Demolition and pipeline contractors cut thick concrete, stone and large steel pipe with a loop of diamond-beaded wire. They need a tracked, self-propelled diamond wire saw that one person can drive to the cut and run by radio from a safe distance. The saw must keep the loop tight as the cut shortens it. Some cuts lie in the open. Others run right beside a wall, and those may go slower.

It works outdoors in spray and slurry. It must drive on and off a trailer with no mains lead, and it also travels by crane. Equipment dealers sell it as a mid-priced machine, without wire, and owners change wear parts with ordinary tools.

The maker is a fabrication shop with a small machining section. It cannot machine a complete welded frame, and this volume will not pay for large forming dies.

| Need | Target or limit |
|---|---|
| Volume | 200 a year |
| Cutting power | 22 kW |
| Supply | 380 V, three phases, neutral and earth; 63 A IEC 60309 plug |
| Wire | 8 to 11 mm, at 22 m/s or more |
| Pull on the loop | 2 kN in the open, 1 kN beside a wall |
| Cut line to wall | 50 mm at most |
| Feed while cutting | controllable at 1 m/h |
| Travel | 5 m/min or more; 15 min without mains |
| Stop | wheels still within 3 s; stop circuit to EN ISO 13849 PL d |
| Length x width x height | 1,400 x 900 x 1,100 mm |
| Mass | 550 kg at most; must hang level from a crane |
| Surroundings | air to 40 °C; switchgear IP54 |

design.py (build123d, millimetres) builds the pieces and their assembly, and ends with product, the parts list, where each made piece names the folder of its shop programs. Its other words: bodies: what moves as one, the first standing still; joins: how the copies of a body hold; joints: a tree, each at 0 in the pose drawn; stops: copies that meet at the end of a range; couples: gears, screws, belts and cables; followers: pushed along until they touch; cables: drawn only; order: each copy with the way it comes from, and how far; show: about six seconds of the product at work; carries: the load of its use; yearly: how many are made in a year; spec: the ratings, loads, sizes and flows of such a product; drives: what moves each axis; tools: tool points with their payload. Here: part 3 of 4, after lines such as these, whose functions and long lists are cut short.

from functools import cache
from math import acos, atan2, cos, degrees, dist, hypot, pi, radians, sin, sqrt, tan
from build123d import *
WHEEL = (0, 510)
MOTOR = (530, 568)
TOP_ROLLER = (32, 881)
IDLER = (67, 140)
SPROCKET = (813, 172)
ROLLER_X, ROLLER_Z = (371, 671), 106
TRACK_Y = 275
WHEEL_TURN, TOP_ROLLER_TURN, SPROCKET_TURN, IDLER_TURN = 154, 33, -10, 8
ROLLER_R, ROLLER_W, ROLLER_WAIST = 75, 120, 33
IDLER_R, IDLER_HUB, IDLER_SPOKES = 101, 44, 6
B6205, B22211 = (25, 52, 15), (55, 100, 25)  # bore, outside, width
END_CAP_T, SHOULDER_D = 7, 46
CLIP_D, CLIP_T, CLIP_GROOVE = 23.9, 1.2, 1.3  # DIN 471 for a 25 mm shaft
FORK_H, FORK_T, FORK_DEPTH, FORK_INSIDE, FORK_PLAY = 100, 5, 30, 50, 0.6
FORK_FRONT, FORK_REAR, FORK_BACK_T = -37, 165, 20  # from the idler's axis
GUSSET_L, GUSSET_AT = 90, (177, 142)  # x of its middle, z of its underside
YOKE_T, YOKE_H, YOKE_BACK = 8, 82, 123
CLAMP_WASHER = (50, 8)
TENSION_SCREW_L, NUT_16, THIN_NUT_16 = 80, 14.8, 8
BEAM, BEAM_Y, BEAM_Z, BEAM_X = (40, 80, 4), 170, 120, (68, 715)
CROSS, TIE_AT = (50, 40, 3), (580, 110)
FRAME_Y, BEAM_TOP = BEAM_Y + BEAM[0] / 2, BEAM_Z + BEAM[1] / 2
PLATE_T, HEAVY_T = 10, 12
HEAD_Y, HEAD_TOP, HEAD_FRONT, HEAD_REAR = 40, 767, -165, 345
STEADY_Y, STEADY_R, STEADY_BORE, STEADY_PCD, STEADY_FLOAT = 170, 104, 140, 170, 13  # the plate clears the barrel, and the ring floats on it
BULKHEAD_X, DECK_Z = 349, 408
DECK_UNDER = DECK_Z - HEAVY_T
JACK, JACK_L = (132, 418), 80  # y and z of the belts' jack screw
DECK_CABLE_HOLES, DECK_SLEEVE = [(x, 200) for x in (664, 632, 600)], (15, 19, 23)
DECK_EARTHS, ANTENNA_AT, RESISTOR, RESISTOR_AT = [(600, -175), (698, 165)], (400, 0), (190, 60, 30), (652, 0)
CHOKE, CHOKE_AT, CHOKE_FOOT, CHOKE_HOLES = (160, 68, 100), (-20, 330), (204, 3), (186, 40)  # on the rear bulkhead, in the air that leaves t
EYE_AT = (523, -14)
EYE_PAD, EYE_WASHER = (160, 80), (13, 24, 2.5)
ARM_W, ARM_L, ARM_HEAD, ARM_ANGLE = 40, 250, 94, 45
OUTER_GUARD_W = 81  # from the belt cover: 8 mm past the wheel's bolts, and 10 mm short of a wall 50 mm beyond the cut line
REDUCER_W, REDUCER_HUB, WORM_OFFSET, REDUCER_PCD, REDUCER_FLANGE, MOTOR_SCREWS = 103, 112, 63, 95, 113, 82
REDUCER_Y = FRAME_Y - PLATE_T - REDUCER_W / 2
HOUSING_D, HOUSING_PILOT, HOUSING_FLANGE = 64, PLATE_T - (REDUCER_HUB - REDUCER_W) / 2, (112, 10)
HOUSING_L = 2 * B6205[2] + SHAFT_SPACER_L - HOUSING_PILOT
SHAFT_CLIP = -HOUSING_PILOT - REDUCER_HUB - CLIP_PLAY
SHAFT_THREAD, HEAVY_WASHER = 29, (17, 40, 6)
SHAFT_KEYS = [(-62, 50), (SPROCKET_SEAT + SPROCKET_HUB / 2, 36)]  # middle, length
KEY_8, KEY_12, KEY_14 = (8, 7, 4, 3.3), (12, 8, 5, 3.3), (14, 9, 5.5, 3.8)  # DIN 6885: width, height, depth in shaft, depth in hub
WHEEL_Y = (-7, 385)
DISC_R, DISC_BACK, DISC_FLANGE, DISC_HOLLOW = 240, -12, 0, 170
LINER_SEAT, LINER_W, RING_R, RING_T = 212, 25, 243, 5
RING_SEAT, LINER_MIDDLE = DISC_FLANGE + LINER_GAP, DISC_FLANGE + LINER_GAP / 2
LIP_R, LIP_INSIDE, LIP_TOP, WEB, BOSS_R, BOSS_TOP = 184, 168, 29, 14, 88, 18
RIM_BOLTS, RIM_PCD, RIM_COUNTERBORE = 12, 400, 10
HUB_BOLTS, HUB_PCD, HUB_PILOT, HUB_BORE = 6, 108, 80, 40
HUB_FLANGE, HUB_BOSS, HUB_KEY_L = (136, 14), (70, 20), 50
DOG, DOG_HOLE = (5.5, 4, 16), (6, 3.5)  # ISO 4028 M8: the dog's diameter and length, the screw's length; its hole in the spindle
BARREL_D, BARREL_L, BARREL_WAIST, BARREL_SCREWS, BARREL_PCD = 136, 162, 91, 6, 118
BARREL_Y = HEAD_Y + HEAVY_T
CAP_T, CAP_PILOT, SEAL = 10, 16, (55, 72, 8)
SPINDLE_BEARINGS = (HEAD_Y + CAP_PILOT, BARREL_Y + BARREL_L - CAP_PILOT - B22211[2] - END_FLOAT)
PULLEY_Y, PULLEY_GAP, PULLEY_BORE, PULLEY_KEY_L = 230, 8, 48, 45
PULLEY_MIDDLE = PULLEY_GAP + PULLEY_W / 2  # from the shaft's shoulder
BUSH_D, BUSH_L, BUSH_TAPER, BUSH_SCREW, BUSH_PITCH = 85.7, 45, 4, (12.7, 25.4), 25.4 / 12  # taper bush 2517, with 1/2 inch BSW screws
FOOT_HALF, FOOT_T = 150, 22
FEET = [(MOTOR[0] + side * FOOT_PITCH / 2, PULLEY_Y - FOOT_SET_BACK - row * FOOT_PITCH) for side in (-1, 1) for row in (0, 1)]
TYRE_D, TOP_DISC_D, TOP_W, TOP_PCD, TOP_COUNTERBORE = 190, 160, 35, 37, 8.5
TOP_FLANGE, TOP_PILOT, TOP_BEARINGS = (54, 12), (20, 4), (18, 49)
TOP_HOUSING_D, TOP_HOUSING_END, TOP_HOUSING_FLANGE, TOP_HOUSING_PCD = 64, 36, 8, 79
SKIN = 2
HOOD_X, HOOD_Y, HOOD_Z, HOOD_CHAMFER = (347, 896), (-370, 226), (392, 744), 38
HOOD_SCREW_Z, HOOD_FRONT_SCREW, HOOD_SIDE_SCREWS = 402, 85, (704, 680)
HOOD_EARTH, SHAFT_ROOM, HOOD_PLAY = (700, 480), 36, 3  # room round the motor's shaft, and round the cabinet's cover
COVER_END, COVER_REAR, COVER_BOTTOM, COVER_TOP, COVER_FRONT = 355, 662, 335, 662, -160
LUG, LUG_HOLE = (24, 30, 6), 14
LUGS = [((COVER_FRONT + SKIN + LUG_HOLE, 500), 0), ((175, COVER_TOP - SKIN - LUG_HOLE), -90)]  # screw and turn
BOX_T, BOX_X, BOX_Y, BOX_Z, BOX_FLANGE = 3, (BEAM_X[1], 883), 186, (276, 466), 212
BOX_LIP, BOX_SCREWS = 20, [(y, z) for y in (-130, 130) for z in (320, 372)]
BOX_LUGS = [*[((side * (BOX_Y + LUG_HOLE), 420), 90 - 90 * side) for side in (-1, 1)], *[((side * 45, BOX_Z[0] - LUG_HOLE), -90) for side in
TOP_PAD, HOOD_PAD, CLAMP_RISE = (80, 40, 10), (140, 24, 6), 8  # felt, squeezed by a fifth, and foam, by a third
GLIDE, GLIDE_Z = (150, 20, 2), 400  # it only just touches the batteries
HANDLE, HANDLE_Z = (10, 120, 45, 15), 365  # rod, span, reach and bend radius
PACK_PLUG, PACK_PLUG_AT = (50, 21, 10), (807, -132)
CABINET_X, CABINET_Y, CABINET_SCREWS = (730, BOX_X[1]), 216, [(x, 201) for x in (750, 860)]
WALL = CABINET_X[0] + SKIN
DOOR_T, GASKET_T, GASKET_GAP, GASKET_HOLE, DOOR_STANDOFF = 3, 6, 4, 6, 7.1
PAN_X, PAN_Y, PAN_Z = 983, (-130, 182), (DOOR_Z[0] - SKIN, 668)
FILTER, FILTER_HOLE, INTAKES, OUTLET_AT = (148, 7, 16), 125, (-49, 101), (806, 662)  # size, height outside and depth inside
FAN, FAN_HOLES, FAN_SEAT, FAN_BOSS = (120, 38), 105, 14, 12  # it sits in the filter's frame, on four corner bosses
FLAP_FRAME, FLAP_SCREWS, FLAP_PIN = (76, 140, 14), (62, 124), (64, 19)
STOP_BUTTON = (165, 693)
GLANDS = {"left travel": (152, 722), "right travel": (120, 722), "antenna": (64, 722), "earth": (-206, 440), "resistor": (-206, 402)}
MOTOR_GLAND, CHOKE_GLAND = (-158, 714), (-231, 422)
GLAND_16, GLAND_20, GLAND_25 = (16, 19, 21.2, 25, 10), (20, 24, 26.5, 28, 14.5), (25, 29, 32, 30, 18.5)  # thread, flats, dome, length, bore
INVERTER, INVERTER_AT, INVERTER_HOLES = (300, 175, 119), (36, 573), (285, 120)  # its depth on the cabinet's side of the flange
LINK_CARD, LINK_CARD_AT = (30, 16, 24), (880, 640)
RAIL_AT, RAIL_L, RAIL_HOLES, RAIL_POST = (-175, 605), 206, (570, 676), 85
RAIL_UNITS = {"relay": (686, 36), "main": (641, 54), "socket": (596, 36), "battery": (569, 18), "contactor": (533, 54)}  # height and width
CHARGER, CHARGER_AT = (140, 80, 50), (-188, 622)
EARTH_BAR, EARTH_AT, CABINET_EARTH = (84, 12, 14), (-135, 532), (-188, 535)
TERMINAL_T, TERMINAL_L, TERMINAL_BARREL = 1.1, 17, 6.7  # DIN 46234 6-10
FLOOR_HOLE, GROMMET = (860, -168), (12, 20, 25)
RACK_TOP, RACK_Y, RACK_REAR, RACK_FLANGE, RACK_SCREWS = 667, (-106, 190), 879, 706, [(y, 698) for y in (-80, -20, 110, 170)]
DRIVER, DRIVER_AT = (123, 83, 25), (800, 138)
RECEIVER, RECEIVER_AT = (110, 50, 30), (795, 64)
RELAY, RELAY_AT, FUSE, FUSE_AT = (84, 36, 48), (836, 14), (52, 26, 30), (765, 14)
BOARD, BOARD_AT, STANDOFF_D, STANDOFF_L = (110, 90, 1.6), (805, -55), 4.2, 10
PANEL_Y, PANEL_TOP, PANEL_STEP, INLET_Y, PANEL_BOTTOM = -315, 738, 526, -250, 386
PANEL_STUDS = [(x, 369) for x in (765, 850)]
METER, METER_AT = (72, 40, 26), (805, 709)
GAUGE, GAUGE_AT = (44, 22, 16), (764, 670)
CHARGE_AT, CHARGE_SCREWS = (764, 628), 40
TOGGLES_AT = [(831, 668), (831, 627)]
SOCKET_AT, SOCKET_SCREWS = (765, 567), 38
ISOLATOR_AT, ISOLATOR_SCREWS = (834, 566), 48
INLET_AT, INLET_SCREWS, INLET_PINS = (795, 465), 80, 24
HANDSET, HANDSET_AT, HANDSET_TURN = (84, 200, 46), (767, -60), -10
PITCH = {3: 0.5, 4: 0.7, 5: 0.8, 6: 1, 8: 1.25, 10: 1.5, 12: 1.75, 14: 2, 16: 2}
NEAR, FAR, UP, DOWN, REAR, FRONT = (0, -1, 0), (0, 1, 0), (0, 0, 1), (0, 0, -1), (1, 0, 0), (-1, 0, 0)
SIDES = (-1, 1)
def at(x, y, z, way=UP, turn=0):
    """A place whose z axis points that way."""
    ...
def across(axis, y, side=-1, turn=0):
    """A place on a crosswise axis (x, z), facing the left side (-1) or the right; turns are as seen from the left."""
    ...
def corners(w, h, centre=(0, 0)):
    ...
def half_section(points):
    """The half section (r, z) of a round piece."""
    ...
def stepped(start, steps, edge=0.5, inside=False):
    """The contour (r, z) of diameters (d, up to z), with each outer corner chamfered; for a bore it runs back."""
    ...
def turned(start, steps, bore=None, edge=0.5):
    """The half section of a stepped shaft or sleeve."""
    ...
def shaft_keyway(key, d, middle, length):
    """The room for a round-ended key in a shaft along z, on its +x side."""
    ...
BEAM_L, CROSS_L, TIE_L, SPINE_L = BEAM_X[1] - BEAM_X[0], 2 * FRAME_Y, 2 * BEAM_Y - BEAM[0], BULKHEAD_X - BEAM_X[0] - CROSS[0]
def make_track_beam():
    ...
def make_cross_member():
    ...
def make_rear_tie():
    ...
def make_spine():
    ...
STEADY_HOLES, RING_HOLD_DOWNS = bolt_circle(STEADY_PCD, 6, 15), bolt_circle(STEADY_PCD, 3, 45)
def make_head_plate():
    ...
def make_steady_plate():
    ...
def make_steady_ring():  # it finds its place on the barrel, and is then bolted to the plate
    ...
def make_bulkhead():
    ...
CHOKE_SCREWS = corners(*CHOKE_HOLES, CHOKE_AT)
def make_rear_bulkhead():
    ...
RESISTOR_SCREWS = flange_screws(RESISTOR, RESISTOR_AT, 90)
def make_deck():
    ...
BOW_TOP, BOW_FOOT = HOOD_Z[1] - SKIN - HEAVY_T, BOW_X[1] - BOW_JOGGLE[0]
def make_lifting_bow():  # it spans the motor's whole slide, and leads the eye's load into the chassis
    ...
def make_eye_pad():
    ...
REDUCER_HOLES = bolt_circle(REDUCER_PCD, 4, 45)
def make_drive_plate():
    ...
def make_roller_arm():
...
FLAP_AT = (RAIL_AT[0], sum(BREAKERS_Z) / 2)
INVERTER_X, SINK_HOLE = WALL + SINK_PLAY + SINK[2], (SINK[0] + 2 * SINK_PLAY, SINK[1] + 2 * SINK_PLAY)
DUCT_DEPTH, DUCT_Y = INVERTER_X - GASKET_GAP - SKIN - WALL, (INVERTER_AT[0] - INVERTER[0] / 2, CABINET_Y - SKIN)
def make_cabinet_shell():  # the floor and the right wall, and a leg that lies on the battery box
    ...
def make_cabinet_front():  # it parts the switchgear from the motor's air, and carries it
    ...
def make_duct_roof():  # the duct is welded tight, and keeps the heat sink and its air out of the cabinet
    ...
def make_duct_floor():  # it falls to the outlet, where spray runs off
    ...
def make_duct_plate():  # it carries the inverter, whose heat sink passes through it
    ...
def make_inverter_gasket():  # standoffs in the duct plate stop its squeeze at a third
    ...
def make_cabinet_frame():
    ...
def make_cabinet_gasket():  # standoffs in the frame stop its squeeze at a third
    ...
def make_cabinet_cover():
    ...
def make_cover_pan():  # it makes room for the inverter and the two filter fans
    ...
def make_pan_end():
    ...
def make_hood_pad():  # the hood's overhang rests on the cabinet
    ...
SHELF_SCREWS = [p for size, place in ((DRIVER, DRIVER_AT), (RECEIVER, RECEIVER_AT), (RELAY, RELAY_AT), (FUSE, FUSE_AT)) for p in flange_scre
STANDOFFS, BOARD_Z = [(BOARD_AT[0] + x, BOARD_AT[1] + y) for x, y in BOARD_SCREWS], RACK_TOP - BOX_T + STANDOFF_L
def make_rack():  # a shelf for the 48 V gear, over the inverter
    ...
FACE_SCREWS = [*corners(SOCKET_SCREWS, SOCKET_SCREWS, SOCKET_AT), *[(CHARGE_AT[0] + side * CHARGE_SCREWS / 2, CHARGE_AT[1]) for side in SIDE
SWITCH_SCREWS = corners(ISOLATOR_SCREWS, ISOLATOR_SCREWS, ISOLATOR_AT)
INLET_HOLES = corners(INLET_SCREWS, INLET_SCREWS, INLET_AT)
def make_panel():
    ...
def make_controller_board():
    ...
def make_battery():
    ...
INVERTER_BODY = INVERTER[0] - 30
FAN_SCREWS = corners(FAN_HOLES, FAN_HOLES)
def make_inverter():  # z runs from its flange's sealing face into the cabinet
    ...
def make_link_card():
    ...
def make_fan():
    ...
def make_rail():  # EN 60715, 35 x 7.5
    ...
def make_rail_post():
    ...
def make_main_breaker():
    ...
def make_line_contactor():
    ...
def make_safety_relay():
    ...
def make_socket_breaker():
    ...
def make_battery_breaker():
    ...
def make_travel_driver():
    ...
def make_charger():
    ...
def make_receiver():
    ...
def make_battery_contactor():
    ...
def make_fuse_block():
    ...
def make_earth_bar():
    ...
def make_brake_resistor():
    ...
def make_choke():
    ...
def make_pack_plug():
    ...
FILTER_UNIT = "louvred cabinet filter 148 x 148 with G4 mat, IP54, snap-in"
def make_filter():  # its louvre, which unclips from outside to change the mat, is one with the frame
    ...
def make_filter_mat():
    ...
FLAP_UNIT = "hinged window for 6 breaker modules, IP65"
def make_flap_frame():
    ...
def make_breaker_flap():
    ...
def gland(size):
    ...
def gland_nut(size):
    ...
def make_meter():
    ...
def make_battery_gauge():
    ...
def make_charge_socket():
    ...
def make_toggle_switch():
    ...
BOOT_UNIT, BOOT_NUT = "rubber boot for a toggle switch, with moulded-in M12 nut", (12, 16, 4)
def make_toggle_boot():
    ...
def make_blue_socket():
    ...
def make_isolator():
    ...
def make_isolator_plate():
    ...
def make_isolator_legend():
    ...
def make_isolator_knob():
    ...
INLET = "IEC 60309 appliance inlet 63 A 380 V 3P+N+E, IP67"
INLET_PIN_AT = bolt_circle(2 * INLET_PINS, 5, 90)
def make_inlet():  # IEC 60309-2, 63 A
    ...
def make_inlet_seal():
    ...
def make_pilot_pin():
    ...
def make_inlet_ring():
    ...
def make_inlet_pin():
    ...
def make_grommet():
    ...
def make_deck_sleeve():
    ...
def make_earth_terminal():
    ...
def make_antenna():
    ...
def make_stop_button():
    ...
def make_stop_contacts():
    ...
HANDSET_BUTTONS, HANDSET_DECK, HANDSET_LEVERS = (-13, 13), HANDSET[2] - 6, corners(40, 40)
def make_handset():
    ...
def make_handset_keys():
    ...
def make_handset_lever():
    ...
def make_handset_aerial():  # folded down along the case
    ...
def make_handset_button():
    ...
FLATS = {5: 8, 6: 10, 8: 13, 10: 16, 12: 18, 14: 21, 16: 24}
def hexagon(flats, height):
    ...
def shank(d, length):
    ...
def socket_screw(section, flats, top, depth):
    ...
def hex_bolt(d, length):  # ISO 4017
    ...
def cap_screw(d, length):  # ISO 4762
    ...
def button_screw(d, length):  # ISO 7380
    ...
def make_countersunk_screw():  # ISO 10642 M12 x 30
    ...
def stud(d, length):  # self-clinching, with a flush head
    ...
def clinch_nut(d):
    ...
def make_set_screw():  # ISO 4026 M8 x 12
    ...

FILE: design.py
def make_dog_screw():  # ISO 4028 M8 x 16
    d, dog, length = DOG
    return socket_screw([(0, -length), (d / 2, -length), (d / 2, dog - length), (4, dog - length + 4 - d / 2), (4, 0)], 4, 0, 4.5)


@cache
def nut(d, height, collar=0):  # ISO 4035, or ISO 7040 with its collar
    with BuildPart() as body:
        add(hexagon(FLATS[d], height))
        if collar:
            revolve(half_section([(0, height), (0.47 * FLATS[d], height), (0.4 * FLATS[d], height + collar), (0, height + collar)]))
        Hole(d / 2)
    return body.part


@cache
def ring(bore, outside, width):
    with BuildPart() as body:
        revolve(half_section([(bore / 2, 0), (outside / 2, 0), (outside / 2, width), (bore / 2, width)]))
    return body.part


def race(size):
    return size[0] + (8.6 if size[0] < 30 else 16)


@cache
def inner_ring(size):
    with BuildPart() as body:
        revolve(turned(0, [(race(size), size[2])], [(size[0], size[2])], edge=0.5))
    return body.part


@cache
def outer_ring(size):
    """With the rolling elements and any seals, which lie a little under its faces."""
    r, out, w = race(size) / 2 + 0.05, size[1] / 2, size[2]
    with BuildPart() as body:
        revolve(half_section([(r, 0.3), (out - 4, 0.3), (out - 4, 0), *stepped(0, [(size[1], w)]), (out - 4, w), (out - 4, w - 0.3), (r, w - 0.3)]))
    return body.part


def make_circlip():  # DIN 471
    groove, outside = CLIP_D, 31
    with BuildPart() as clip:
        with BuildSketch():
            Circle(outside / 2)
            Circle(groove / 2, mode=Mode.SUBTRACT)
            Rectangle(outside, 3, align=(Align.MIN, Align.CENTER), mode=Mode.SUBTRACT)
        extrude(amount=CLIP_T)
    return clip.part


def make_end_cap():
    d = B6205[1]
    with BuildPart() as cap:
        revolve(half_section([(d / 2 - 2.5, 0), (d / 2, 0), (d / 2, END_CAP_T, 1), (0, END_CAP_T), (0, END_CAP_T - 2), (d / 2 - 2.5, END_CAP_T - 2)]))
    return cap.part


def make_lip_seal():  # DIN 3760 A 55 x 72 x 8
    r, out, w = SEAL[0] / 2, SEAL[1] / 2, SEAL[2]
    with BuildPart() as seal:
        revolve(half_section([(out, 0), (out, w), (r + 1, w), (r, 2), (r + 2, 1), (r + 3, w - 2), (out - 2, w - 2), (out - 2, 0)]))
    return seal.part


def make_key(key, d, length):  # DIN 6885 A
    return shaft_keyway(key, d, 0, length)

def make_hub_key():  # DIN 6885 AB
    with BuildPart() as key:
        add(shaft_keyway(KEY_12, HUB_BORE, BOSS_TOP, 2 * HUB_KEY_L))
        split(bisect_by=Plane.XY.offset(BOSS_TOP), keep=Keep.BOTTOM)
    return key.part


def make_lifting_eye():  # grade 8, for 1000 kg upright and 500 kg to 45 degrees; on it alone the saw hangs 13 degrees nose down, and level with a second leg to the keyhole
    with BuildPart() as eye:
        revolve(half_section([*shank(12, 20.5), (6, 0), (15, 0), (15, 9), (10, 17), (0, 17)]))
        with Locations(at(0, 0, 35, NEAR)):
            Torus(20, 5.5)
    return eye.part


# ---------------------------------------------------------------- Places

SPINDLE = across(WHEEL, 0, 1, WHEEL_TURN)
WHEELS = [across(WHEEL, y, side, WHEEL_TURN) for y, side in zip(WHEEL_Y, SIDES)]
PULLEYS = [across(WHEEL, PULLEY_Y, 1, WHEEL_TURN), across(MOTOR, PULLEY_Y, 1)]
MOTOR_PLACE = across(MOTOR, PULLEY_Y)
CAPS = [across(WHEEL, HEAD_Y), across(WHEEL, BARREL_Y + BARREL_L, 1)]
STEADY_BOLTS = [across((WHEEL[0] + x, WHEEL[1] + z), STEADY_Y + 2 * PLATE_T, 1) for x, z in STEADY_HOLES]
TOP_FRONT, TOP_BACK = across(TOP_ROLLER, 0, -1, TOP_ROLLER_TURN), across(TOP_ROLLER, 0, 1, TOP_ROLLER_TURN)
TOP_HOUSING = across(TOP_ROLLER, HEAD_Y, 1, ARM_ANGLE)
ROLLERS = [across((x, ROLLER_Z), side * FRAME_Y, side) for side in SIDES for x in ROLLER_X]
FORKS = [across(IDLER, side * TRACK_Y, face) for side in SIDES for face in SIDES]
DRIVES = [across(SPROCKET, side * FRAME_Y, side) for side in SIDES]
SHAFTS = [across(SPROCKET, side * FRAME_Y, side, SPROCKET_TURN) for side in SIDES]
WORMS = [at(SPROCKET[0], side * REDUCER_Y, SPROCKET[1] + WORM_OFFSET, REAR) for side in SIDES]
TRAVEL_MOTORS = [worm * Pos(0, 0, -REDUCER_FLANGE) * Rot(180, 0, 0) for worm in WORMS]
TENSION_X = IDLER[0] + FORK_REAR + FORK_BACK_T
JACK_X = MOTOR[0] - FOOT_HALF
CHOKE_X = BEAM_X[1] - PLATE_T
INVERTER_END = INVERTER_AT[0] - INVERTER_BODY / 2
FANS = [at(PAN_X - FAN_SEAT, y, sum(PAN_Z) / 2, FRONT) for y in INTAKES]
FILTERS = [*[at(PAN_X, y, sum(PAN_Z) / 2, REAR) for y in INTAKES], at(OUTLET_AT[0], CABINET_Y, OUTLET_AT[1], FAR, 180)]
FLAP_PLACE = at(DOOR_FACE, *FLAP_AT, REAR)
CLAMP_LUGS = [at(BATTERY_X + end * CLAMP_SPAN / 2, side * BATTERY_Y, CLAMP_Z - LUG[2], UP, 90 + 90 * end) for side in SIDES for end in SIDES]
EARTHS = [at(*DECK_EARTHS[0], DECK_Z), at(*DECK_EARTHS[1], DECK_Z, UP, 180), at(WALL, *CABINET_EARTH, REAR), across(HOOD_EARTH, HOOD_Y[1] - SKIN, -1, -90)]
KEY_SCREW_R = HUB_BORE / 2 - KEY_12[2] + KEY_12[1] + 12
DOG_SCREW_R = HUB_BORE / 2 - DOG_HOLE[1] - (DOG_HOLE[0] - DOG[0]) / 2 / tan(radians(59)) + DOG[2]


def up(z, x=0, y=0):
    return Pos(x, y, z)


def on_panel(place, out=0, y=PANEL_Y):
    return at(place[0], y - out, place[1], NEAR)


def on_wall(place, out=0):
    return at(WALL + out, *place, REAR)


def outside_wall(place):
    return at(CABINET_X[0], *place, FRONT)


def on_rail(name):
    return on_wall((RAIL_AT[0], RAIL_UNITS[name][0]), RAIL_POST)


SEATS_6205 = [*[p * up(z) for p in ROLLERS for z in (AXLE_COLLAR, AXLE_SEAT)], *[p * up(IDLER_HUB / 2 - B6205[2]) for p in FORKS],
              *[p * up(z) for p in DRIVES for z in (-HOUSING_PILOT, HOUSING_L - B6205[2])], *[TOP_BACK * up(y) for y in TOP_BEARINGS]]
SEATS_22211 = [SPINDLE * up(y) for y in SPINDLE_BEARINGS]

if __name__ == "__main__":
    track_beam, drive_plate, fork_channel, fork_back, stub_axle = make_track_beam(), make_drive_plate(), make_fork_channel(), make_fork_back(), make_stub_axle()
    track, track_roller, idler, sprocket = make_track(), make_track_roller(), make_idler(), make_sprocket()
    fork_gusset, yoke_cheek, yoke_back = make_fork_gusset(), make_yoke_cheek(), make_yoke_back()
    idler_axle, spacer, clamp_washer, clamp_screw = make_idler_axle(), make_spacer(), make_clamp_washer(), make_countersunk_screw()
    sprocket_shaft, sprocket_housing, shaft_spacer = make_sprocket_shaft(), make_sprocket_housing(), make_shaft_spacer()
    reducer_case, worm, worm_wheel, travel_stator, travel_rotor = make_reducer_case(), make_worm(), make_worm_wheel(), make_travel_stator(), make_travel_rotor()
    bearing_cap, lip_seal, set_screw, dog_screw, hub_key = make_bearing_cap(), make_lip_seal(), make_set_screw(), make_dog_screw(), make_hub_key()
    pulley, taper_bush, bush_screw, belt = make_pulley(), make_taper_bush(), make_bush_screw(), make_belt()
    wheel_hub, wheel_disc, wheel_liner, rim_ring = make_wheel_hub(), make_wheel_disc(), make_wheel_liner(), make_rim_ring()
    reducer_key, sprocket_key = (make_key(KEY_8, B6205[0], length) for _, length in SHAFT_KEYS)
    pulley_key, cover_lug = make_key(KEY_14, PULLEY_BORE, PULLEY_KEY_L), make_cover_lug()
    battery, battery_clamp, toggle_switch, toggle_boot = make_battery(), make_battery_clamp(), make_toggle_switch(), make_toggle_boot()
    inlet_pin, handset_button, circlip, end_cap = make_inlet_pin(), make_handset_button(), make_circlip(), make_end_cap()
    top_pad, deck_sleeve, earth_terminal, handset_lever = make_top_pad(), make_deck_sleeve(), make_earth_terminal(), make_handset_lever()
    pan_end, air_filter, filter_mat, fan, rail_post, glide_strip = make_pan_end(), make_filter(), make_filter_mat(), make_fan(), make_rail_post(), make_glide_strip()
    handset = at(*HANDSET_AT, HOOD_Z[1], UP, HANDSET_TURN)

    assembly = Compound(children=[
        *[at(BEAM_X[0], side * BEAM_Y, BEAM_Z, REAR) * track_beam for side in SIDES],  # Track beam
        at(BEAM_X[0] + CROSS[0] / 2, FRAME_Y, BEAM_TOP + CROSS[1] / 2, NEAR) * make_cross_member(),  # Cross member-1
        at(TIE_AT[0], TIE_L / 2, TIE_AT[1], NEAR) * make_rear_tie(),  # Rear tie-1
        at(BEAM_X[0] + CROSS[0], HEAD_Y - CROSS[0] / 2, BEAM_TOP + CROSS[1] / 2, REAR) * make_spine(),  # Spine-1
        at(0, BARREL_Y, 0, NEAR) * make_head_plate(),  # Head plate-1
        at(0, STEADY_Y + PLATE_T, 0, NEAR) * make_steady_plate(),  # Steady plate-1
        at(BULKHEAD_X, 0, 0, REAR) * make_bulkhead(),  # Bulkhead-1
        at(BEAM_X[1] - PLATE_T, 0, 0, REAR) * make_rear_bulkhead(),  # Rear bulkhead-1
        at(0, 0, DECK_UNDER) * make_deck(),  # Deck-1
        Location() * make_lifting_bow(),  # Lifting bow-1
        at(*EYE_AT, BOW_TOP) * make_eye_pad(),  # Eye pad-1
        *[at(0, y, 0, NEAR) * drive_plate for y in (PLATE_T - FRAME_Y, FRAME_Y)],  # Drive plate
        across(TOP_ROLLER, HEAD_Y, -1, ARM_ANGLE) * make_roller_arm(),  # Roller arm-1
        at(0, HEAD_Y, 0, NEAR) * make_wheel_guard(),  # Wheel guard-1
        *[p * up(FORK_PLAY) * fork_channel for p in FORKS],  # Fork channel
        *[at(IDLER[0] + FORK_REAR, side * TRACK_Y, IDLER[1], REAR, 90 - 90 * side) * fork_back for side in SIDES],  # Fork back
        *[at(GUSSET_AT[0], side * FRAME_Y, GUSSET_AT[1], UP, 90 - 90 * side) * fork_gusset for side in SIDES],  # Fork gusset
        *[p * stub_axle for p in ROLLERS],  # Stub axle

        *[at(0, side * TRACK_Y, 0, NEAR) * track for side in SIDES],  # Track
        *[p * up(TRACK_Y - FRAME_Y) * track_roller for p in ROLLERS],  # Track roller
        *[p * inner_ring(B6205) for p in SEATS_6205],  # 6205 inner ring
        *[p * outer_ring(B6205) for p in SEATS_6205],  # 6205 outer ring
        *[p * circlip for p in [p * up(AXLE_CLIP) for p in ROLLERS] + [p * up(SHAFT_CLIP - CLIP_T) for p in SHAFTS]],  # Circlip
        *[p * up(AXLE_COLLAR + ROLLER_W - END_CAP_T) * end_cap for p in ROLLERS],  # End cap
        *[across(IDLER, side * TRACK_Y, side, IDLER_TURN) * idler for side in SIDES],  # Idler
        *[p * idler_axle for p in FORKS[::2]],  # Idler axle
        *[p * up(FORK_INSIDE - YOKE_T) * yoke_cheek for p in FORKS],  # Yoke cheek
        *[at(IDLER[0] + YOKE_BACK - YOKE_T, side * TRACK_Y, IDLER[1], REAR) * yoke_back for side in SIDES],  # Yoke back
        *[p * up(IDLER_HUB / 2) * spacer for p in FORKS],  # Spacer
        *[p * up(B6205[2] - HOUSING_PILOT) * shaft_spacer for p in DRIVES],  # Shaft spacer
        *[p * up(AXLE_END) * clamp_washer for p in FORKS],  # Clamp washer
        *[p * up(AXLE_END + CLAMP_WASHER[1] - 0.06) * clamp_screw for p in FORKS],  # Clamp screw
        *[at(IDLER[0] + YOKE_BACK + TENSION_SCREW_L, side * TRACK_Y, IDLER[1], REAR) * hex_bolt(16, TENSION_SCREW_L) for side in SIDES],  # Tension screw
        *[at(TENSION_X, side * TRACK_Y, IDLER[1], REAR) * nut(16, THIN_NUT_16) for side in SIDES],  # Lock nut

        *[across(SPROCKET, side * REDUCER_Y) * reducer_case for side in SIDES],  # Reducer case
        *[p * worm for p in WORMS],  # Worm
        *[across(SPROCKET, side * REDUCER_Y, side, SPROCKET_TURN) * worm_wheel for side in SIDES],  # Worm wheel
        *[p * Rot(0, 0, 90 * side) * travel_stator for p, side in zip(TRAVEL_MOTORS, SIDES)],  # Travel motor
        *[p * travel_rotor for p in TRAVEL_MOTORS],  # Travel rotor
        *[p * up(8, x, y) * cap_screw(6, 20) for p in TRAVEL_MOTORS for x, y in corners(MOTOR_SCREWS, MOTOR_SCREWS)],  # Travel motor screw
        *[p * sprocket_housing for p in DRIVES],  # Sprocket housing
        *[p * up(HOUSING_FLANGE[1], x, y) * cap_screw(8, 30) for p in DRIVES for x, y in REDUCER_HOLES],  # Reducer screw
        *[p * sprocket_shaft for p in SHAFTS],  # Sprocket shaft
        *[p * up(SHAFT_KEYS[0][0]) * reducer_key for p in SHAFTS],  # Reducer key
        *[p * up(SHAFT_KEYS[1][0]) * sprocket_key for p in SHAFTS],  # Sprocket key
        *[p * up(TRACK_Y - FRAME_Y) * sprocket for p in SHAFTS],  # Sprocket
        *[p * up(SHAFT_NUT) * ring(*HEAVY_WASHER) for p in SHAFTS],  # Sprocket washer
        *[p * up(SHAFT_NUT + HEAVY_WASHER[2]) * nut(16, NUT_16, 4.8) for p in SHAFTS],  # Sprocket nut

        MOTOR_PLACE * make_motor_frame(),  # Motor frame-1
        MOTOR_PLACE * make_motor_rotor(),  # Motor rotor-1
        MOTOR_PLACE * make_fan_cowl(),  # Fan cowl-1
        *[at(x, y, z, way) * ring(15, 28, 2.5) for z, way in ((DECK_UNDER, DOWN), (DECK_Z + FOOT_T, UP)) for x, y in FEET],  # Motor washer
        *[at(x, y, DECK_UNDER - 2.5, DOWN) * hex_bolt(14, 60) for x, y in FEET],  # Motor bolt
        *[at(x, y, DECK_Z + FOOT_T + 2.5) * nut(14, 12.8, 4.2) for x, y in FEET],  # Motor nut
        at(JACK_X - JACK_L, *JACK, FRONT) * hex_bolt(12, JACK_L),  # Jack screw-1
        at(BULKHEAD_X, *JACK, FRONT) * nut(12, 6),  # Jack nut-1
        across(WHEEL, BARREL_Y, 1) * make_barrel(),  # Barrel-1
        across(WHEEL, STEADY_Y + 2 * PLATE_T) * make_steady_ring(),  # Steady ring-1
        *[p * ring(10.5, 20, 2) for p in STEADY_BOLTS],  # Steady washer
        *[p * up(2) * hex_bolt(10, 30) for p in STEADY_BOLTS],  # Steady bolt
        SPINDLE * make_spindle(),  # Spindle-1
        *[p * inner_ring(B22211) for p in SEATS_22211],  # 22211 inner ring
        *[p * outer_ring(B22211) for p in SEATS_22211],  # 22211 outer ring
        *[p * bearing_cap for p in CAPS],  # Bearing cap
        *[p * up(CAP_T - SEAL[2]) * lip_seal for p in CAPS],  # Lip seal
        *[CAPS[0] * up(CAP_T, x, y) * cap_screw(8, 35) for x, y in CAP_HOLES],  # Barrel screw
        Location() * make_belt_shield(),  # Belt shield-1
        *[CAPS[1] * up(CAP_T + SKIN, x, y) * cap_screw(8, 25) for x, y in CAP_HOLES],  # Cap screw
        *[p * pulley for p in PULLEYS],  # Pulley
        *[p * taper_bush for p in PULLEYS],  # Taper bush
        *[p * Pos(*place) * bush_screw for p in PULLEYS for place in BUSH_SCREWS],  # Bush screw
        *[p * up(PULLEY_MIDDLE) * pulley_key for p in PULLEYS],  # Pulley key
        *[at(0, PULLEY_Y + z, 0, NEAR) * belt for z in RIB_Z],  # Belt
        *[p * wheel_hub for p in WHEELS],  # Wheel hub
        *[p * hub_key for p in WHEELS],  # Hub key
        *[p * at(KEY_SCREW_R, 0, HUB_SCREW_Z, REAR) * set_screw for p in WHEELS],  # Set screw
        *[p * at(0, side * DOG_SCREW_R, HUB_SCREW_Z, (0, side, 0)) * dog_screw for p in WHEELS for side in SIDES],  # Dog screw
        *[p * wheel_disc for p in WHEELS],  # Wheel disc
        *[p * up(LINER_MIDDLE) * wheel_liner for p in WHEELS],  # Wheel liner
        *[p * up(RING_SEAT) * rim_ring for p in WHEELS],  # Rim ring
        *[p * at(x, y, DISC_BACK + RIM_COUNTERBORE, DOWN) * cap_screw(10, 45) for p in WHEELS for x, y in RIM_HOLES],  # Rim bolt
        *[p * up(RING_SEAT + RING_T, x, y) * ring(10.5, 20, 2) for p in WHEELS for x, y in RIM_HOLES],  # Rim washer
        *[p * up(RING_SEAT + RING_T + 2, x, y) * nut(10, 8.4, 3) for p in WHEELS for x, y in RIM_HOLES],  # Rim nut
        *[p * up(BOSS_TOP, x, y) * hex_bolt(10, 30) for p in WHEELS for x, y in HUB_HOLES],  # Hub bolt
        *[p * up(BOSS_TOP, x, y) * hex_bolt(8, 16) for p in WHEELS for x, y in JACKING_HOLES],  # Jacking bolt

        TOP_HOUSING * make_roller_housing(),  # Roller housing-1
        *[TOP_HOUSING * up(TOP_HOUSING_FLANGE, x, y) * cap_screw(6, 20) for x, y in TOP_HOUSING_HOLES],  # Housing screw
        TOP_BACK * make_roller_spindle(),  # Roller spindle-1
        TOP_BACK * up(TOP_CLIP) * circlip,  # Circlip-7
        TOP_HOUSING * up(TOP_HOUSING_END - END_CAP_T) * end_cap,  # End cap-5
        TOP_FRONT * make_roller_disc(),  # Roller disc-1
        TOP_FRONT * up(TOP_W / 2) * make_roller_tyre(),  # Roller tyre-1
        *[TOP_FRONT * up(TOP_W - TOP_COUNTERBORE, x, y) * cap_screw(8, 35) for x, y in TOP_HOLES],  # Roller screw

        Location() * make_hood(),  # Hood-1
        at(0, HOOD_Y[0] + SKIN, 0, NEAR) * make_grille_side(),  # Grille side-1
        at(0, HOOD_Y[1], 0, NEAR) * make_belt_side(),  # Belt side-1
        at(*EYE_AT, BOW_TOP + HEAVY_T) * ring(*EYE_WASHER),  # Eye washer-1
        at(*EYE_AT, BOW_TOP + HEAVY_T + EYE_WASHER[2]) * make_lifting_eye(),  # Lifting eye-1
        *[p * hex_bolt(6, 10) for p in (at(HOOD_X[0], HOOD_FRONT_SCREW, HOOD_SCREW_Z, FRONT), at(HOOD_SIDE_SCREWS[0], HOOD_Y[1], HOOD_SCREW_Z, FAR))],  # Hood screw
        Location() * make_belt_cover(),  # Belt cover-1
        Location() * make_cover_end(),  # Cover end-1
        at(0, COVER_END + OUTER_GUARD_W, 0, NEAR) * make_outer_guard(),  # Outer guard-1
        *[across(hole, y + LUG[2], -1, turn) * cover_lug for y in (BARREL_Y, HOOD_Y[1] + 1) for hole, turn in LUGS],  # Cover lug
        at(HOOD_SIDE_SCREWS[1], HOOD_Y[1], HOOD_SCREW_Z, FAR) * make_cover_ear(),  # Cover ear-1
        *[across(hole, HEAD_Y) * hex_bolt(6, 20) for hole, _ in LUGS],  # Cover screw
        at(HOOD_SIDE_SCREWS[1], HOOD_Y[1] + BOX_T, HOOD_SCREW_Z, FAR) * button_screw(6, 16),  # Ear screw-1
        at(0, 0, COVER_TOP) * make_belt_hatch(),  # Belt hatch-1
        *[at(x, y, COVER_TOP - SKIN, DOWN) * clinch_nut(5) for x, y in HATCH_SCREWS],  # Hatch nut
        *[at(x, y, COVER_TOP + SKIN) * button_screw(5, 8) for x, y in HATCH_SCREWS],  # Hatch screw

        Location() * make_battery_tray(),  # Battery tray-1
        at(BOX_X[0], 0, 0, REAR) * make_box_front(),  # Box front-1
        at(BOX_X[1], 0, 0, REAR) * make_box_back(),  # Box back-1
        Location() * make_battery_drawer(),  # Battery drawer-1
        at(BOX_X[1] + BOX_T, 0, HANDLE_Z, REAR) * make_lid_handle(),  # Lid handle-1
        *[p * cover_lug for p in [at(BOX_X[1] - LUG[2], *hole, REAR, turn) for hole, turn in BOX_LUGS[1:]] + CLAMP_LUGS],  # Box lug
        at(CABINET_X[1] - SKIN, *BOX_LUGS[0][0], FRONT) * clinch_nut(6),  # Lid nut-1
        *[at(BOX_X[1] + BOX_T, *hole, REAR) * button_screw(6, 10) for hole, _ in BOX_LUGS],  # Lid screw
        *[at(BOX_X[0] + BOX_T, y, z, REAR) * button_screw(8, 12) for y, z in BOX_SCREWS],  # Box screw
        *[at(x, y, BATTERY_Z, UP, 180 * (y > 0)) * battery for x, y in BATTERIES],  # Battery
        *[at(BATTERY_X, side * BATTERY_Y, CLAMP_Z) * battery_clamp for side in SIDES],  # Battery clamp
        *[at(BATTERY_X, side * BATTERY_Y, CLAMP_Z, DOWN) * top_pad for side in SIDES],  # Top pad
        *[at(BATTERY_X, side * (BOX_Y - BOX_T), GLIDE_Z, (0, -side, 0)) * glide_strip for side in SIDES],  # Glide strip
        *[p * up(LUG[2] + BOX_T) * button_screw(6, 10) for p in CLAMP_LUGS],  # Battery screw
        at(*PACK_PLUG_AT, BATTERY_TOP) * make_pack_plug(),  # Pack plug-1

        *[at(x, y, DECK_UNDER) * deck_sleeve for x, y in DECK_CABLE_HOLES],  # Deck sleeve
        at(*ANTENNA_AT, DECK_UNDER, DOWN) * make_antenna(),  # Antenna-1
        at(*RESISTOR_AT, DECK_UNDER, DOWN, 90) * make_brake_resistor(),  # Brake resistor-1
        *[at(x, y, DECK_UNDER - 3, DOWN) * button_screw(4, 12) for x, y in RESISTOR_SCREWS],  # Resistor screw
        at(CHOKE_X, *CHOKE_AT, FRONT) * make_choke(),  # Choke-1
        *[at(CHOKE_X - CHOKE_FOOT[1], y, z, FRONT) * hex_bolt(6, 10) for y, z in CHOKE_SCREWS],  # Choke screw
        *[p * earth_terminal for p in EARTHS],  # Earth terminal
        *[p * up(TERMINAL_T) * hex_bolt(6, 10) for p in EARTHS[:2]],  # Earth screw
        *[p * up(-SKIN) * stud(6, 12) for p in EARTHS[2:]],  # Earth stud
        *[p * up(TERMINAL_T) * nut(6, 5.2, 1.8) for p in EARTHS[2:]],  # Earth nut

        Location() * make_cabinet_shell(),  # Cabinet shell-1
        at(CABINET_X[0], 0, 0, REAR) * make_cabinet_front(),  # Cabinet front-1
        Location() * make_duct_roof(),  # Duct roof-1
        Location() * make_duct_floor(),  # Duct floor-1
        at(WALL + DUCT_DEPTH, 0, 0, REAR) * make_duct_plate(),  # Duct plate-1
        at(CABINET_X[1] - SKIN, 0, 0, REAR) * make_cabinet_frame(),  # Cabinet frame-1
        *[at(x, y, CABINET_FLOOR) * clinch_nut(6) for x, y in CABINET_SCREWS],  # Cabinet nut
        *[at(x, y, BOX_Z[1] - BOX_T, DOWN) * button_screw(6, 10) for x, y in CABINET_SCREWS],  # Cabinet screw
        at(CABINET_X[1], 0, 0, REAR) * make_cabinet_gasket(),  # Cabinet gasket-1
        *[at(CABINET_X[1] - SKIN, y, z, REAR) * ring(5, DOOR_STANDOFF, SKIN + GASKET_GAP) for y, z in DOOR_SCREWS],  # Door standoff
        at(DOOR_X, 0, 0, REAR) * make_cabinet_cover(),  # Cabinet cover-1
        *[at(DOOR_FACE, y, z, REAR) * button_screw(5, 8) for y, z in DOOR_SCREWS],  # Door screw
        Location() * make_cover_pan(),  # Cover pan-1
        *[at(0, y, 0, NEAR) * pan_end for y in (PAN_Y[0] + SKIN, PAN_Y[1])],  # Pan end
        *[p * air_filter for p in FILTERS],  # Filter
        *[p * filter_mat for p in FILTERS],  # Filter mat
        FLAP_PLACE * make_flap_frame(),  # Flap frame-1
        FLAP_PLACE * make_breaker_flap(),  # Breaker flap-1
        *[at(DOOR_X, y, z, FRONT) * button_screw(4, 8) for y, z in corners(*FLAP_SCREWS, FLAP_AT)],  # Flap screw
        at(DOOR_FACE, *STOP_BUTTON, REAR) * make_stop_button(),  # Stop button-1
        at(DOOR_X, *STOP_BUTTON, FRONT) * make_stop_contacts(),  # Stop contacts-1
        *[outside_wall(place) * gland(GLAND_16) for place in GLANDS.values()],  # Gland
        *[on_wall(place) * gland_nut(GLAND_16) for place in GLANDS.values()],  # Gland nut
        outside_wall(MOTOR_GLAND) * gland(GLAND_25),  # Motor gland-1
        on_wall(MOTOR_GLAND) * gland_nut(GLAND_25),  # Motor gland nut-1
        outside_wall(CHOKE_GLAND) * gland(GLAND_20),  # Choke gland-1
        on_wall(CHOKE_GLAND) * gland_nut(GLAND_20),  # Choke gland nut-1
        at(*FLOOR_HOLE, BOX_Z[1]) * make_grommet(),  # Grommet-1
        on_wall(INVERTER_AT, DUCT_DEPTH + SKIN) * make_inverter_gasket(),  # Inverter gasket-1
        at(INVERTER_X, *INVERTER_AT, REAR) * make_inverter(),  # Inverter-1
        *[on_wall(place, DUCT_DEPTH) * ring(5, DOOR_STANDOFF, SKIN + GASKET_GAP) for place in INVERTER_SCREWS],  # Inverter standoff
        *[at(INVERTER_X + 3, y, z, REAR) * button_screw(5, 8) for y, z in INVERTER_SCREWS],  # Inverter screw

        at(LINK_CARD_AT[0], INVERTER_END - 4, LINK_CARD_AT[1], NEAR) * make_link_card(),  # Link card-1
        *[p * fan for p in FANS],  # Fan
        *[p * up(4, x, y) * button_screw(4, 12) for p in FANS for x, y in FAN_SCREWS],  # Fan screw
        on_wall(CHARGER_AT) * make_charger(),  # Charger-1
        on_wall(EARTH_AT) * Rot(0, 0, 90) * make_earth_bar(),  # Earth bar-1
        *[outside_wall(place) * clinch_nut(4) for place in WALL_SCREWS],  # Wall nut
        *[on_wall(place, 3) * button_screw(4, 8) for place in WALL_SCREWS],  # Wall screw
        *[on_wall(place, -SKIN) * stud(6, 12) for place in RAIL_SCREWS],  # Rail stud
        *[on_wall(place) * rail_post for place in RAIL_SCREWS],  # Rail post
        on_wall(RAIL_AT, RAIL_POST) * make_rail(),  # Rail-1
        *[on_wall(place, RAIL_POST + 1) * button_screw(6, 10) for place in RAIL_SCREWS],  # Rail screw
        on_rail("relay") * make_safety_relay(),  # Safety relay-1
        on_rail("main") * make_main_breaker(),  # Main breaker-1
        on_rail("socket") * make_socket_breaker(),  # Socket breaker-1
        on_rail("battery") * make_battery_breaker(),  # Battery breaker-1
        on_rail("contactor") * make_line_contactor(),  # Line contactor-1
        Location() * make_rack(),  # Rack-1
        *[outside_wall(place) * clinch_nut(5) for place in RACK_SCREWS],  # Rack nut
        *[on_wall(place, BOX_T) * button_screw(5, 8) for place in RACK_SCREWS],  # Rack screw
        at(*DRIVER_AT, RACK_TOP) * make_travel_driver(),  # Travel driver-1
        at(*RECEIVER_AT, RACK_TOP) * make_receiver(),  # Receiver-1
        at(*RELAY_AT, RACK_TOP) * make_battery_contactor(),  # Battery contactor-1
        at(*FUSE_AT, RACK_TOP) * make_fuse_block(),  # Fuse block-1
        *[at(x, y, RACK_TOP - BOX_T, DOWN) * clinch_nut(4) for x, y in SHELF_SCREWS],  # Shelf nut
        *[at(x, y, RACK_TOP + 3) * button_screw(4, 8) for x, y in SHELF_SCREWS],  # Shelf screw
        *[at(x, y, RACK_TOP - BOX_T) * ring(3, STANDOFF_D, STANDOFF_L) for x, y in STANDOFFS],  # Standoff
        at(*BOARD_AT, BOARD_Z) * make_controller_board(),  # Controller board-1
        *[at(x, y, BOARD_Z + BOARD[2]) * button_screw(3, 8) for x, y in STANDOFFS],  # Board screw

        Location() * make_panel(),  # Panel-1
        *[on_panel(place, y=BOX_T - BOX_Y) * stud(5, 12) for place in PANEL_STUDS],  # Panel stud
        *[on_panel(place, y=-BOX_Y - SKIN) * nut(5, 4.7, 1.5) for place in PANEL_STUDS],  # Panel nut
        at(sum(CABINET_X) / 2, PANEL_Y + 20, HOOD_Z[1] - SKIN - HOOD_PAD[2]) * make_hood_pad(),  # Hood pad-1
        on_panel(METER_AT) * make_meter(),  # Meter-1
        on_panel(GAUGE_AT) * make_battery_gauge(),  # Battery gauge-1
        on_panel(CHARGE_AT) * make_charge_socket(),  # Charge socket-1
        on_panel(SOCKET_AT) * make_blue_socket(),  # Blue socket-1
        *[at(x, PANEL_Y + SKIN, z, FAR) * clinch_nut(3) for x, z in FACE_SCREWS],  # Face nut
        *[on_panel(place, 4 if k < 4 else 3) * button_screw(3, 8) for k, place in enumerate(FACE_SCREWS)],  # Face screw
        *[on_panel(place) * toggle_switch for place in TOGGLES_AT],  # Toggle switch
        *[on_panel(place) * toggle_boot for place in TOGGLES_AT],  # Toggle boot
        *[on_panel(place) * ring(*BOOT_NUT) for place in TOGGLES_AT],  # Boot nut
        on_panel(ISOLATOR_AT) * make_isolator(),  # Isolator-1
        on_panel(ISOLATOR_AT) * make_isolator_plate(),  # Isolator plate-1
        *[on_panel(place, 3) * button_screw(4, 16) for place in SWITCH_SCREWS],  # Isolator screw
        on_panel(ISOLATOR_AT, 7) * make_isolator_legend(),  # Isolator legend-1
        on_panel(ISOLATOR_AT, 8) * make_isolator_knob(),  # Isolator knob-1
        on_panel(INLET_AT, y=INLET_Y) * make_inlet(),  # Inlet-1
        on_panel(INLET_AT, y=INLET_Y) * make_inlet_ring(),  # Inlet ring-1
        on_panel(INLET_AT, y=INLET_Y) * make_inlet_seal(),  # Inlet seal-1
        on_panel(INLET_AT, y=INLET_Y) * make_pilot_pin(),  # Pilot pin-1
        *[on_panel(INLET_AT, y=INLET_Y) * up(0, x, y) * inlet_pin for x, y in INLET_PIN_AT],  # Inlet pin
        *[on_panel(place, -SKIN, INLET_Y) * stud(5, 20) for place in INLET_HOLES],  # Inlet stud
        *[on_panel(place, 10, INLET_Y) * nut(5, 4.7, 1.5) for place in INLET_HOLES],  # Inlet nut
        handset * make_handset(),  # Handset-1
        handset * up(HANDSET_DECK) * make_handset_keys(),  # Handset keys-1
        *[handset * up(HANDSET_DECK, x, y) * handset_lever for x, y in HANDSET_LEVERS],  # Handset lever
        handset * at(-HANDSET[0] / 2 - 7, 82, 14, (0, -1, -tan(radians(2.5)))) * make_handset_aerial(),  # Handset aerial-1
        *[handset * at(x, 6 - HANDSET[1] / 2, 20, NEAR) * handset_button for x in HANDSET_BUTTONS],  # Handset button
    ])

# ---------------------------------------------------------------- The product

BLACK, RED, BRIGHT, ZINC, RUSTY = "#17181a paint", "#ee2f12 paint", "aluminium", "zinc steel", "#5d5044 paint"
S235, S355, DC01, C45 = "mild steel S235", "structural steel S355", "steel DC01", "steel C45"
FOAM, FELT = ("foam", "black rubber"), ("felt", "black rubber")
MADE = {
    "Track beam": (S235, BLACK), "Cross member": (S235, BLACK), "Rear tie": (S235, BLACK), "Spine": (S235, BLACK), "Head plate": (S235, BLACK),
    "Steady plate": (S235, BLACK), "Bulkhead": (S235, BLACK), "Rear bulkhead": (S235, BLACK), "Deck": (S235, BLACK), "Drive plate": (S355, BLACK),
    "Lifting bow": (S355, BLACK), "Eye pad": (S355, BLACK), "Roller arm": (S355, BLACK), "Wheel guard": (S235, BLACK), "Fork channel": (S235, BLACK), "Fork back": (S235, BLACK),
    "Fork gusset": (S235, BLACK), "Stub axle": (S355, BLACK), "Track roller": ("cast iron", "#d8101a paint"), "Idler": ("ductile iron", BLACK), "Sprocket": ("ductile iron", BLACK),
    "Idler axle": (C45, ZINC), "Yoke cheek": (S235, BLACK), "Yoke back": (S235, BLACK), "Spacer": (S235, ZINC), "Shaft spacer": (S235, ZINC), "Clamp washer": (C45, ZINC),
    "Sprocket housing": (C45, "blackened steel"), "Sprocket shaft": ("alloy steel 42CrMo4", "blackened steel"),
    "Barrel": (S355, BLACK), "Spindle": ("alloy steel 42CrMo4", "steel"), "Bearing cap": (C45, "blackened steel"), "Steady ring": (S235, BLACK),
    "Wheel hub": (C45, "blackened steel"), "Wheel disc": ("aluminium 6061-T6", BRIGHT), "Wheel liner": ("rubber NR", "black rubber"), "Rim ring": (S235, BLACK),
    "Roller housing": (C45, "blackened steel"), "Roller spindle": (C45, "blackened steel"), "Roller disc": ("aluminium 6061-T6", BRIGHT), "Roller tyre": ("rubber NR", "#dc3a22 plastic"),
    "Hood": (DC01, RED), "Grille side": (DC01, RED), "Belt side": (DC01, RED), "Belt cover": (DC01, RED), "Cover end": (DC01, RED), "Belt shield": (DC01, BLACK), "Cover lug": (S235, RED), "Cover ear": (DC01, RED),
    "Belt hatch": (DC01, RED), "Outer guard": (S235, RED), "Battery tray": (DC01, RUSTY), "Box front": (DC01, RUSTY), "Box back": (DC01, RUSTY), "Battery drawer": (DC01, RUSTY), "Lid handle": (S235, RUSTY),
    "Battery clamp": (DC01, RUSTY), "Top pad": FELT, "Glide strip": FELT, "Hood pad": FOAM, "Cabinet gasket": FOAM, "Inverter gasket": FOAM, "Controller board": ("FR4", "green plastic"),
    **{name: (DC01, RED) for name in ("Panel", "Cabinet shell", "Cabinet front", "Cabinet frame", "Cabinet cover", "Cover pan", "Pan end", "Rack", "Duct roof", "Duct floor", "Duct plate")},
}
STANDARD = {  # every screw of the saw head and the running gear that has no lock nut goes in with threadlocker, which is not listed as a join
    "Clamp screw": "ISO10642 M12x30", "Tension screw": "ISO4017 M16x80", "Lock nut": "ISO4035 M16", "Travel motor screw": "ISO4762 M6x20", "Reducer screw": "ISO4762 M8x30",
    "Sprocket nut": "ISO7040 M16", "Motor washer": "ISO7089 M14", "Motor bolt": "ISO4017 M14x60", "Motor nut": "ISO7040 M14", "Jack screw": "ISO4017 M12x80",
    "Jack nut": "ISO4035 M12", "Barrel screw": "ISO4762 M8x35", "Cap screw": "ISO4762 M8x25", "Set screw": "ISO4026 M8x12", "Rim bolt": "ISO4762 M10x45",
    "Rim washer": "ISO7089 M10", "Rim nut": "ISO7040 M10", "Hub bolt": "ISO4017 M10x30", "Jacking bolt": "ISO4017 M8x16", "Housing screw": "ISO4762 M6x20",
    "Roller screw": "ISO4762 M8x35", "Hood screw": "ISO4017 M6x10", "Cover screw": "ISO4017 M6x20", "Ear screw": "ISO7380 M6x16", "Box screw": "ISO7380 M8x12",
    "Steady bolt": "ISO4017 M10x30", "Steady washer": "ISO7089 M10", "Eye washer": "ISO7089 M12", "Hatch nut": "CLINCH M5", "Hatch screw": "ISO7380 M5x8",
    "Lid screw": "ISO7380 M6x10", "Lid nut": "CLINCH M6", "Battery screw": "ISO7380 M6x10", "Resistor screw": "ISO7380 M4x12", "Choke screw": "ISO4017 M6x10",
    "Earth screw": "ISO4017 M6x10", "Earth stud": "STUD M6x12", "Earth nut": "ISO7040 M6",
    "Cabinet nut": "CLINCH M6", "Cabinet screw": "ISO7380 M6x10", "Door standoff": "STANDOFF M5x6", "Door screw": "ISO7380 M5x8", "Flap screw": "ISO7380 M4x8", "Gland": "GLAND M16",
    "Inverter standoff": "STANDOFF M5x6", "Inverter screw": "ISO7380 M5x8", "Fan screw": "ISO7380 M4x12", "Wall nut": "CLINCH M4", "Wall screw": "ISO7380 M4x8",
    "Rail stud": "STUD M6x12", "Rail screw": "ISO7380 M6x10", "Rack nut": "CLINCH M5", "Rack screw": "ISO7380 M5x8", "Shelf nut": "CLINCH M4", "Shelf screw": "ISO7380 M4x8",
    "Standoff": "STANDOFF M3x10", "Board screw": "ISO7380 M3x8", "Face nut": "CLINCH M3", "Face screw": "ISO7380 M3x8", "Isolator screw": "ISO7380 M4x16",
    "Inlet stud": "STUD M5x20", "Inlet nut": "ISO7040 M5", "Panel stud": "STUD M5x12", "Panel nut": "ISO7040 M5",
}
SCREW_FINISH = {**{name: {"finish": "blackened steel"} for name in ("Hub bolt", "Sprocket nut", "Tension screw")}, **{name: {"finish": ZINC} for name in ("Rim bolt", "Face screw")}}


def unit(name, material, finish, grams, **more):
    return {"bought": name, "material": material, "finish": finish, "grams": grams, **more}


def thread(d, start, end, male=False, pitch=None):
    return {"male": male, "d": d, "pitch": pitch or PITCH[d], "from": list(start), "to": list(end)}


MOTOR_GREY, UNIT_GREY = "#4a6470 paint", "#c9cbc8 plastic"
SPINDLE_BEARING = "spherical roller bearing 22211 E, C 125 kN, packed with grease"  # the far one bears 9.3 kN: L10 is over 90000 hours
BOUGHT = {
    "Track": unit("rubber track 148 x 60 x 37, steel cords and forged links", "rubber NR", "#2b2c30 rubber", 12500),
    "Belt": unit("V-belt XPB 1600, in a matched set of four", "rubber CR", "black rubber", 290),
    "Pulley": unit(PULLEY, "cast iron", "blackened steel", 5300, threads=[thread(BUSH_SCREW[0], (x, y, z), (x, y, z - BUSH_SCREW[1]), pitch=BUSH_PITCH) for x, y, z in BUSH_SCREWS]),
    "Taper bush": unit(PULLEY, "cast iron", "steel", 1100),
    "Bush screw": unit(PULLEY, "steel", "blackened steel", 20, threads=[thread(BUSH_SCREW[0], (0, 0, 0), (0, 0, -BUSH_SCREW[1]), True, BUSH_PITCH)]),
    "Dog screw": unit("dog-point set screw ISO 4028 M8 x 16", "steel", "blackened steel", 4, threads=[thread(8, (0, 0, 0), (0, 0, DOG[1] + PITCH[8] - DOG[2]), True)]),
    "22211 inner ring": unit(SPINDLE_BEARING, "steel", "steel", 270), "22211 outer ring": unit(SPINDLE_BEARING, "steel", "steel", 560),
    "6205 inner ring": unit("ball bearing 6205-2RS", "steel", "steel", 42), "6205 outer ring": unit("ball bearing 6205-2RS", "steel", "steel", 88),
    "Sprocket washer": unit("heavy washer DIN 7349 17 x 40 x 6", "steel", "blackened steel", 48),
    "Circlip": unit("circlip DIN 471 25 x 1.2", "spring steel", "blackened steel", 2, flexible=True),
    "End cap": unit("sealing end cap EC 52 x 7", "rubber NBR", "black rubber", 18),
    "Lip seal": unit("shaft seal DIN 3760 A 55 x 72 x 8", "rubber NBR", "black rubber", 22),
    "Reducer key": unit("parallel key DIN 6885 A 8 x 7 x 50", "steel", "steel", 21), "Sprocket key": unit("parallel key DIN 6885 A 8 x 7 x 36", "steel", "steel", 15),
    "Pulley key": unit("parallel key DIN 6885 A 14 x 9 x 45", "steel", "steel", 41), "Hub key": unit("parallel key DIN 6885 AB 12 x 8 x 50", "steel", "steel", 37),
    "Reducer case": unit(REDUCER, "aluminium", "#3a3f46 paint", 3600, threads=[
        *[thread(8, (x, y, side * REDUCER_W / 2), (x, y, side * (REDUCER_W / 2 - 14))) for x, y in REDUCER_HOLES for side in SIDES],
        *[thread(6, (-REDUCER_FLANGE, y, z), (12 - REDUCER_FLANGE, y, z)) for y, z in corners(MOTOR_SCREWS, MOTOR_SCREWS, (WORM_OFFSET, 0))]]),
    "Worm": unit(REDUCER, "steel", "steel", 700), "Worm wheel": unit(REDUCER, "bronze", "bronze", 1900),
    "Travel motor": unit(TRAVEL_MOTOR, "aluminium", "#26282b paint", 4300), "Travel rotor": unit(TRAVEL_MOTOR, "steel", "steel", 1700),
    "Motor frame": unit(MAIN_MOTOR, "cast iron", MOTOR_GREY, 92000),
    "Motor rotor": unit(MAIN_MOTOR, "steel", "steel", 41000), "Fan cowl": unit(MAIN_MOTOR, "steel", MOTOR_GREY, 2000),
    "Lifting eye": unit("eye bolt M12 grade 8, EN 1677-1, working load 1000 kg", "steel", ZINC, 180, threads=[thread(12, (0, 0, 0), (0, 0, -20.5), True)]),
    "Battery": unit("sealed lead-acid battery 12 V 20 Ah", "ABS", "black plastic", 6200),
    "Inverter": unit("frequency inverter 22 kW 380 V 45 A in air of 50 C, sensorless vector, with brake chopper and thermal cut-out, flange-mounted, "
                     "its heat sink and two fans 60 x 38 (each 115 m3/h free, 500 Pa) sealed to IP55", "PC-ABS V0", "#3b3e43 plastic", 6300),
    "Brake resistor": unit("braking resistor 75 ohm, 10 kJ a stop, aluminium-housed, IP65, with thermal cut-out", "aluminium", BRIGHT, 520),
    "Choke": unit("DC link choke 0.6 mH 55 A, class H, potted in an aluminium case, IP65", "aluminium", "#1d1e20 paint", 4200),
    "Link card": unit("plug-in RS-485, quick-stop and safe-torque-off card, isolated, 24 V", "PA6 V0", "green plastic", 15), "Fan": unit("axial fan 120 x 38, 48 V 20 W, 300 m3/h free, 200 Pa, with keyed plug", "PBT-GF30", "black plastic", 300),
    "Filter": unit(FILTER_UNIT, "ABS", UNIT_GREY, 110, threads=[thread(4, (x, y, -FAN_SEAT), (x, y, 12 - FAN_SEAT)) for x, y in FAN_SCREWS]),
    "Filter mat": unit(FILTER_UNIT, "felt", "#e8e8e4 plastic", 6),
    "Flap frame": unit(FLAP_UNIT, "PC", UNIT_GREY, 70, threads=[thread(4, (x, y, 0), (x, y, 9)) for x, y in corners(*FLAP_SCREWS)]), "Breaker flap": unit(FLAP_UNIT, "PC", "clear", 40),
    "Gland nut": unit("gland lock nut M16 x 1.5", "PA6", UNIT_GREY, 2, threads=[thread(16, (0, 0, 0), (0, 0, 5), pitch=1.5)]),
    "Motor gland": unit("EMC cable gland M25 x 1.5, IP68", "brass", "chrome", 60, threads=[thread(25, (0, 0, 0), (0, 0, -8), True, 1.5)]),
    "Motor gland nut": unit("gland lock nut M25 x 1.5", "brass", "chrome", 12, threads=[thread(25, (0, 0, 0), (0, 0, 5), pitch=1.5)]),
    "Choke gland": unit("cable gland M20 x 1.5 for 10 to 14 mm, IP68", "PA6", "black plastic", 12, threads=[thread(20, (0, 0, 0), (0, 0, -8), True, 1.5)]),
    "Choke gland nut": unit("gland lock nut M20 x 1.5", "PA6", UNIT_GREY, 2, threads=[thread(20, (0, 0, 0), (0, 0, 5), pitch=1.5)]),
    "Pack plug": unit("keyed battery plug and socket, 2-pole, 58 V 45 A, sealed to IP67, mated", "PA6 V0", "#d9a400 plastic", 16),
    "Grommet": unit("membrane cable grommet for a 20 mm hole, IP67", "rubber EPDM", "black rubber", 3), "Deck sleeve": unit("cable bush 15 x 19 x 12 with lip", "rubber EPDM", "black rubber", 3),
    "Earth bar": unit("earth terminal bar, 6 ways of 16 mm2", "brass", "brass", 85), "Earth terminal": unit("earth ring terminal DIN 46234 6-10", "copper", "tin", 2.5),
    "Fuse block": unit("distribution block 2-pole 58 V DC with 7.5 A blade fuse", "PA6 V0", "black plastic", 45),
    "Antenna": unit("stub antenna 433 MHz with magnet foot", "ferrite magnet", "black plastic", 45),
    "Rail": unit("DIN rail EN 60715 35 x 7.5, 206 long", "steel", ZINC, 70),
    "Rail post": unit("hexagon spacer M6 x 85, tapped at both ends", "steel", ZINC, 52, threads=[thread(6, (0, 0, 0), (0, 0, 15)), thread(6, (0, 0, RAIL_POST), (0, 0, RAIL_POST - 15))]),
    "Safety relay": unit("two-channel safety relay 48 V DC, PL d, 2 instant contacts and 3 delayed by 3 s, rail clip", "PA6 V0", "#e6c619 plastic", 240),
    "Main breaker": unit("circuit breaker 3-pole C63 400 V, rail clip", "PA6 V0", UNIT_GREY, 360),
    "Line contactor": unit("modular contactor 3-pole 63 A AC-1 400 V, coil 48 V DC, rail clip", "PA6 V0", "#55585c plastic", 390),
    "Socket breaker": unit("residual-current circuit breaker C16 30 mA 230 V, rail clip", "PA6 V0", UNIT_GREY, 220),
    "Battery breaker": unit("circuit breaker 1-pole C32 60 V DC, rail clip", "PA6 V0", UNIT_GREY, 120),
    "Travel driver": unit("two-channel brushless servo driver 48 V 2 x 20 A, encoder inputs, torque limit", "aluminium", "#1d1e20 paint", 380),
    "Charger": unit("battery charger 230 V to 48 V 3 A", "aluminium", BRIGHT, 750),
    "Battery contactor": unit("DC contactor 2-pole 48 V 50 A, coil 48 V", "PA6 V0", "black plastic", 260),
    "Receiver": unit("safety radio receiver 433 MHz 12 V, PL d, serial output and two stop relays", "ABS", "#d9a400 plastic", 160),
    "Meter": unit("snap-in ammeter 72 x 40, 0 to 60 A from a 0 to 5 V signal, 12 V", "ABS", "black plastic", 60),
    "Battery gauge": unit("snap-in battery gauge 48 V", "ABS", "#d8b7a2 plastic", 20),
    "Charge socket": unit("charging socket 48 V 5 A with flap", "PA6", "black plastic", 20),
    "Blue socket": unit("panel socket 230 V 16 A with lid, IP54", "PA6", "#1c8fe8 plastic", 60),
    "Toggle switch": unit("toggle switch 2-pole 15 A, M12 bush", "bakelite", "black plastic", 30, threads=[thread(12, (0, 0, 8), (0, 0, -SKIN), True, 0.75)]),
    "Toggle boot": unit(BOOT_UNIT, "rubber EPDM", "black rubber", 2.5), "Boot nut": unit(BOOT_UNIT, "brass", "chrome", 3, threads=[thread(12, (0, 0, 0), (0, 0, BOOT_NUT[2]), pitch=0.75)]),
    "Isolator": unit("rotary cam switch LW26 63 A 3-pole", "PA6 V0", "black plastic", 420, threads=[thread(4, (x, y, -SKIN), (x, y, -SKIN - 13)) for x, y in corners(ISOLATOR_SCREWS, ISOLATOR_SCREWS)]),
    "Isolator plate": unit("front plate for LW26, 66 x 66", "ABS", "black plastic", 25), "Isolator legend": unit("self-adhesive legend plate for LW26", "PVC", "#e4e4e6 plastic", 2),
    "Isolator knob": unit("handle for LW26", "ABS", "black plastic", 15),
    "Inlet": unit(INLET, "PA6", "#b3161c plastic", 420), "Inlet ring": unit(INLET, "PA6", "#9a958f plastic", 40), "Inlet pin": unit(INLET, "brass", "chrome", 30),
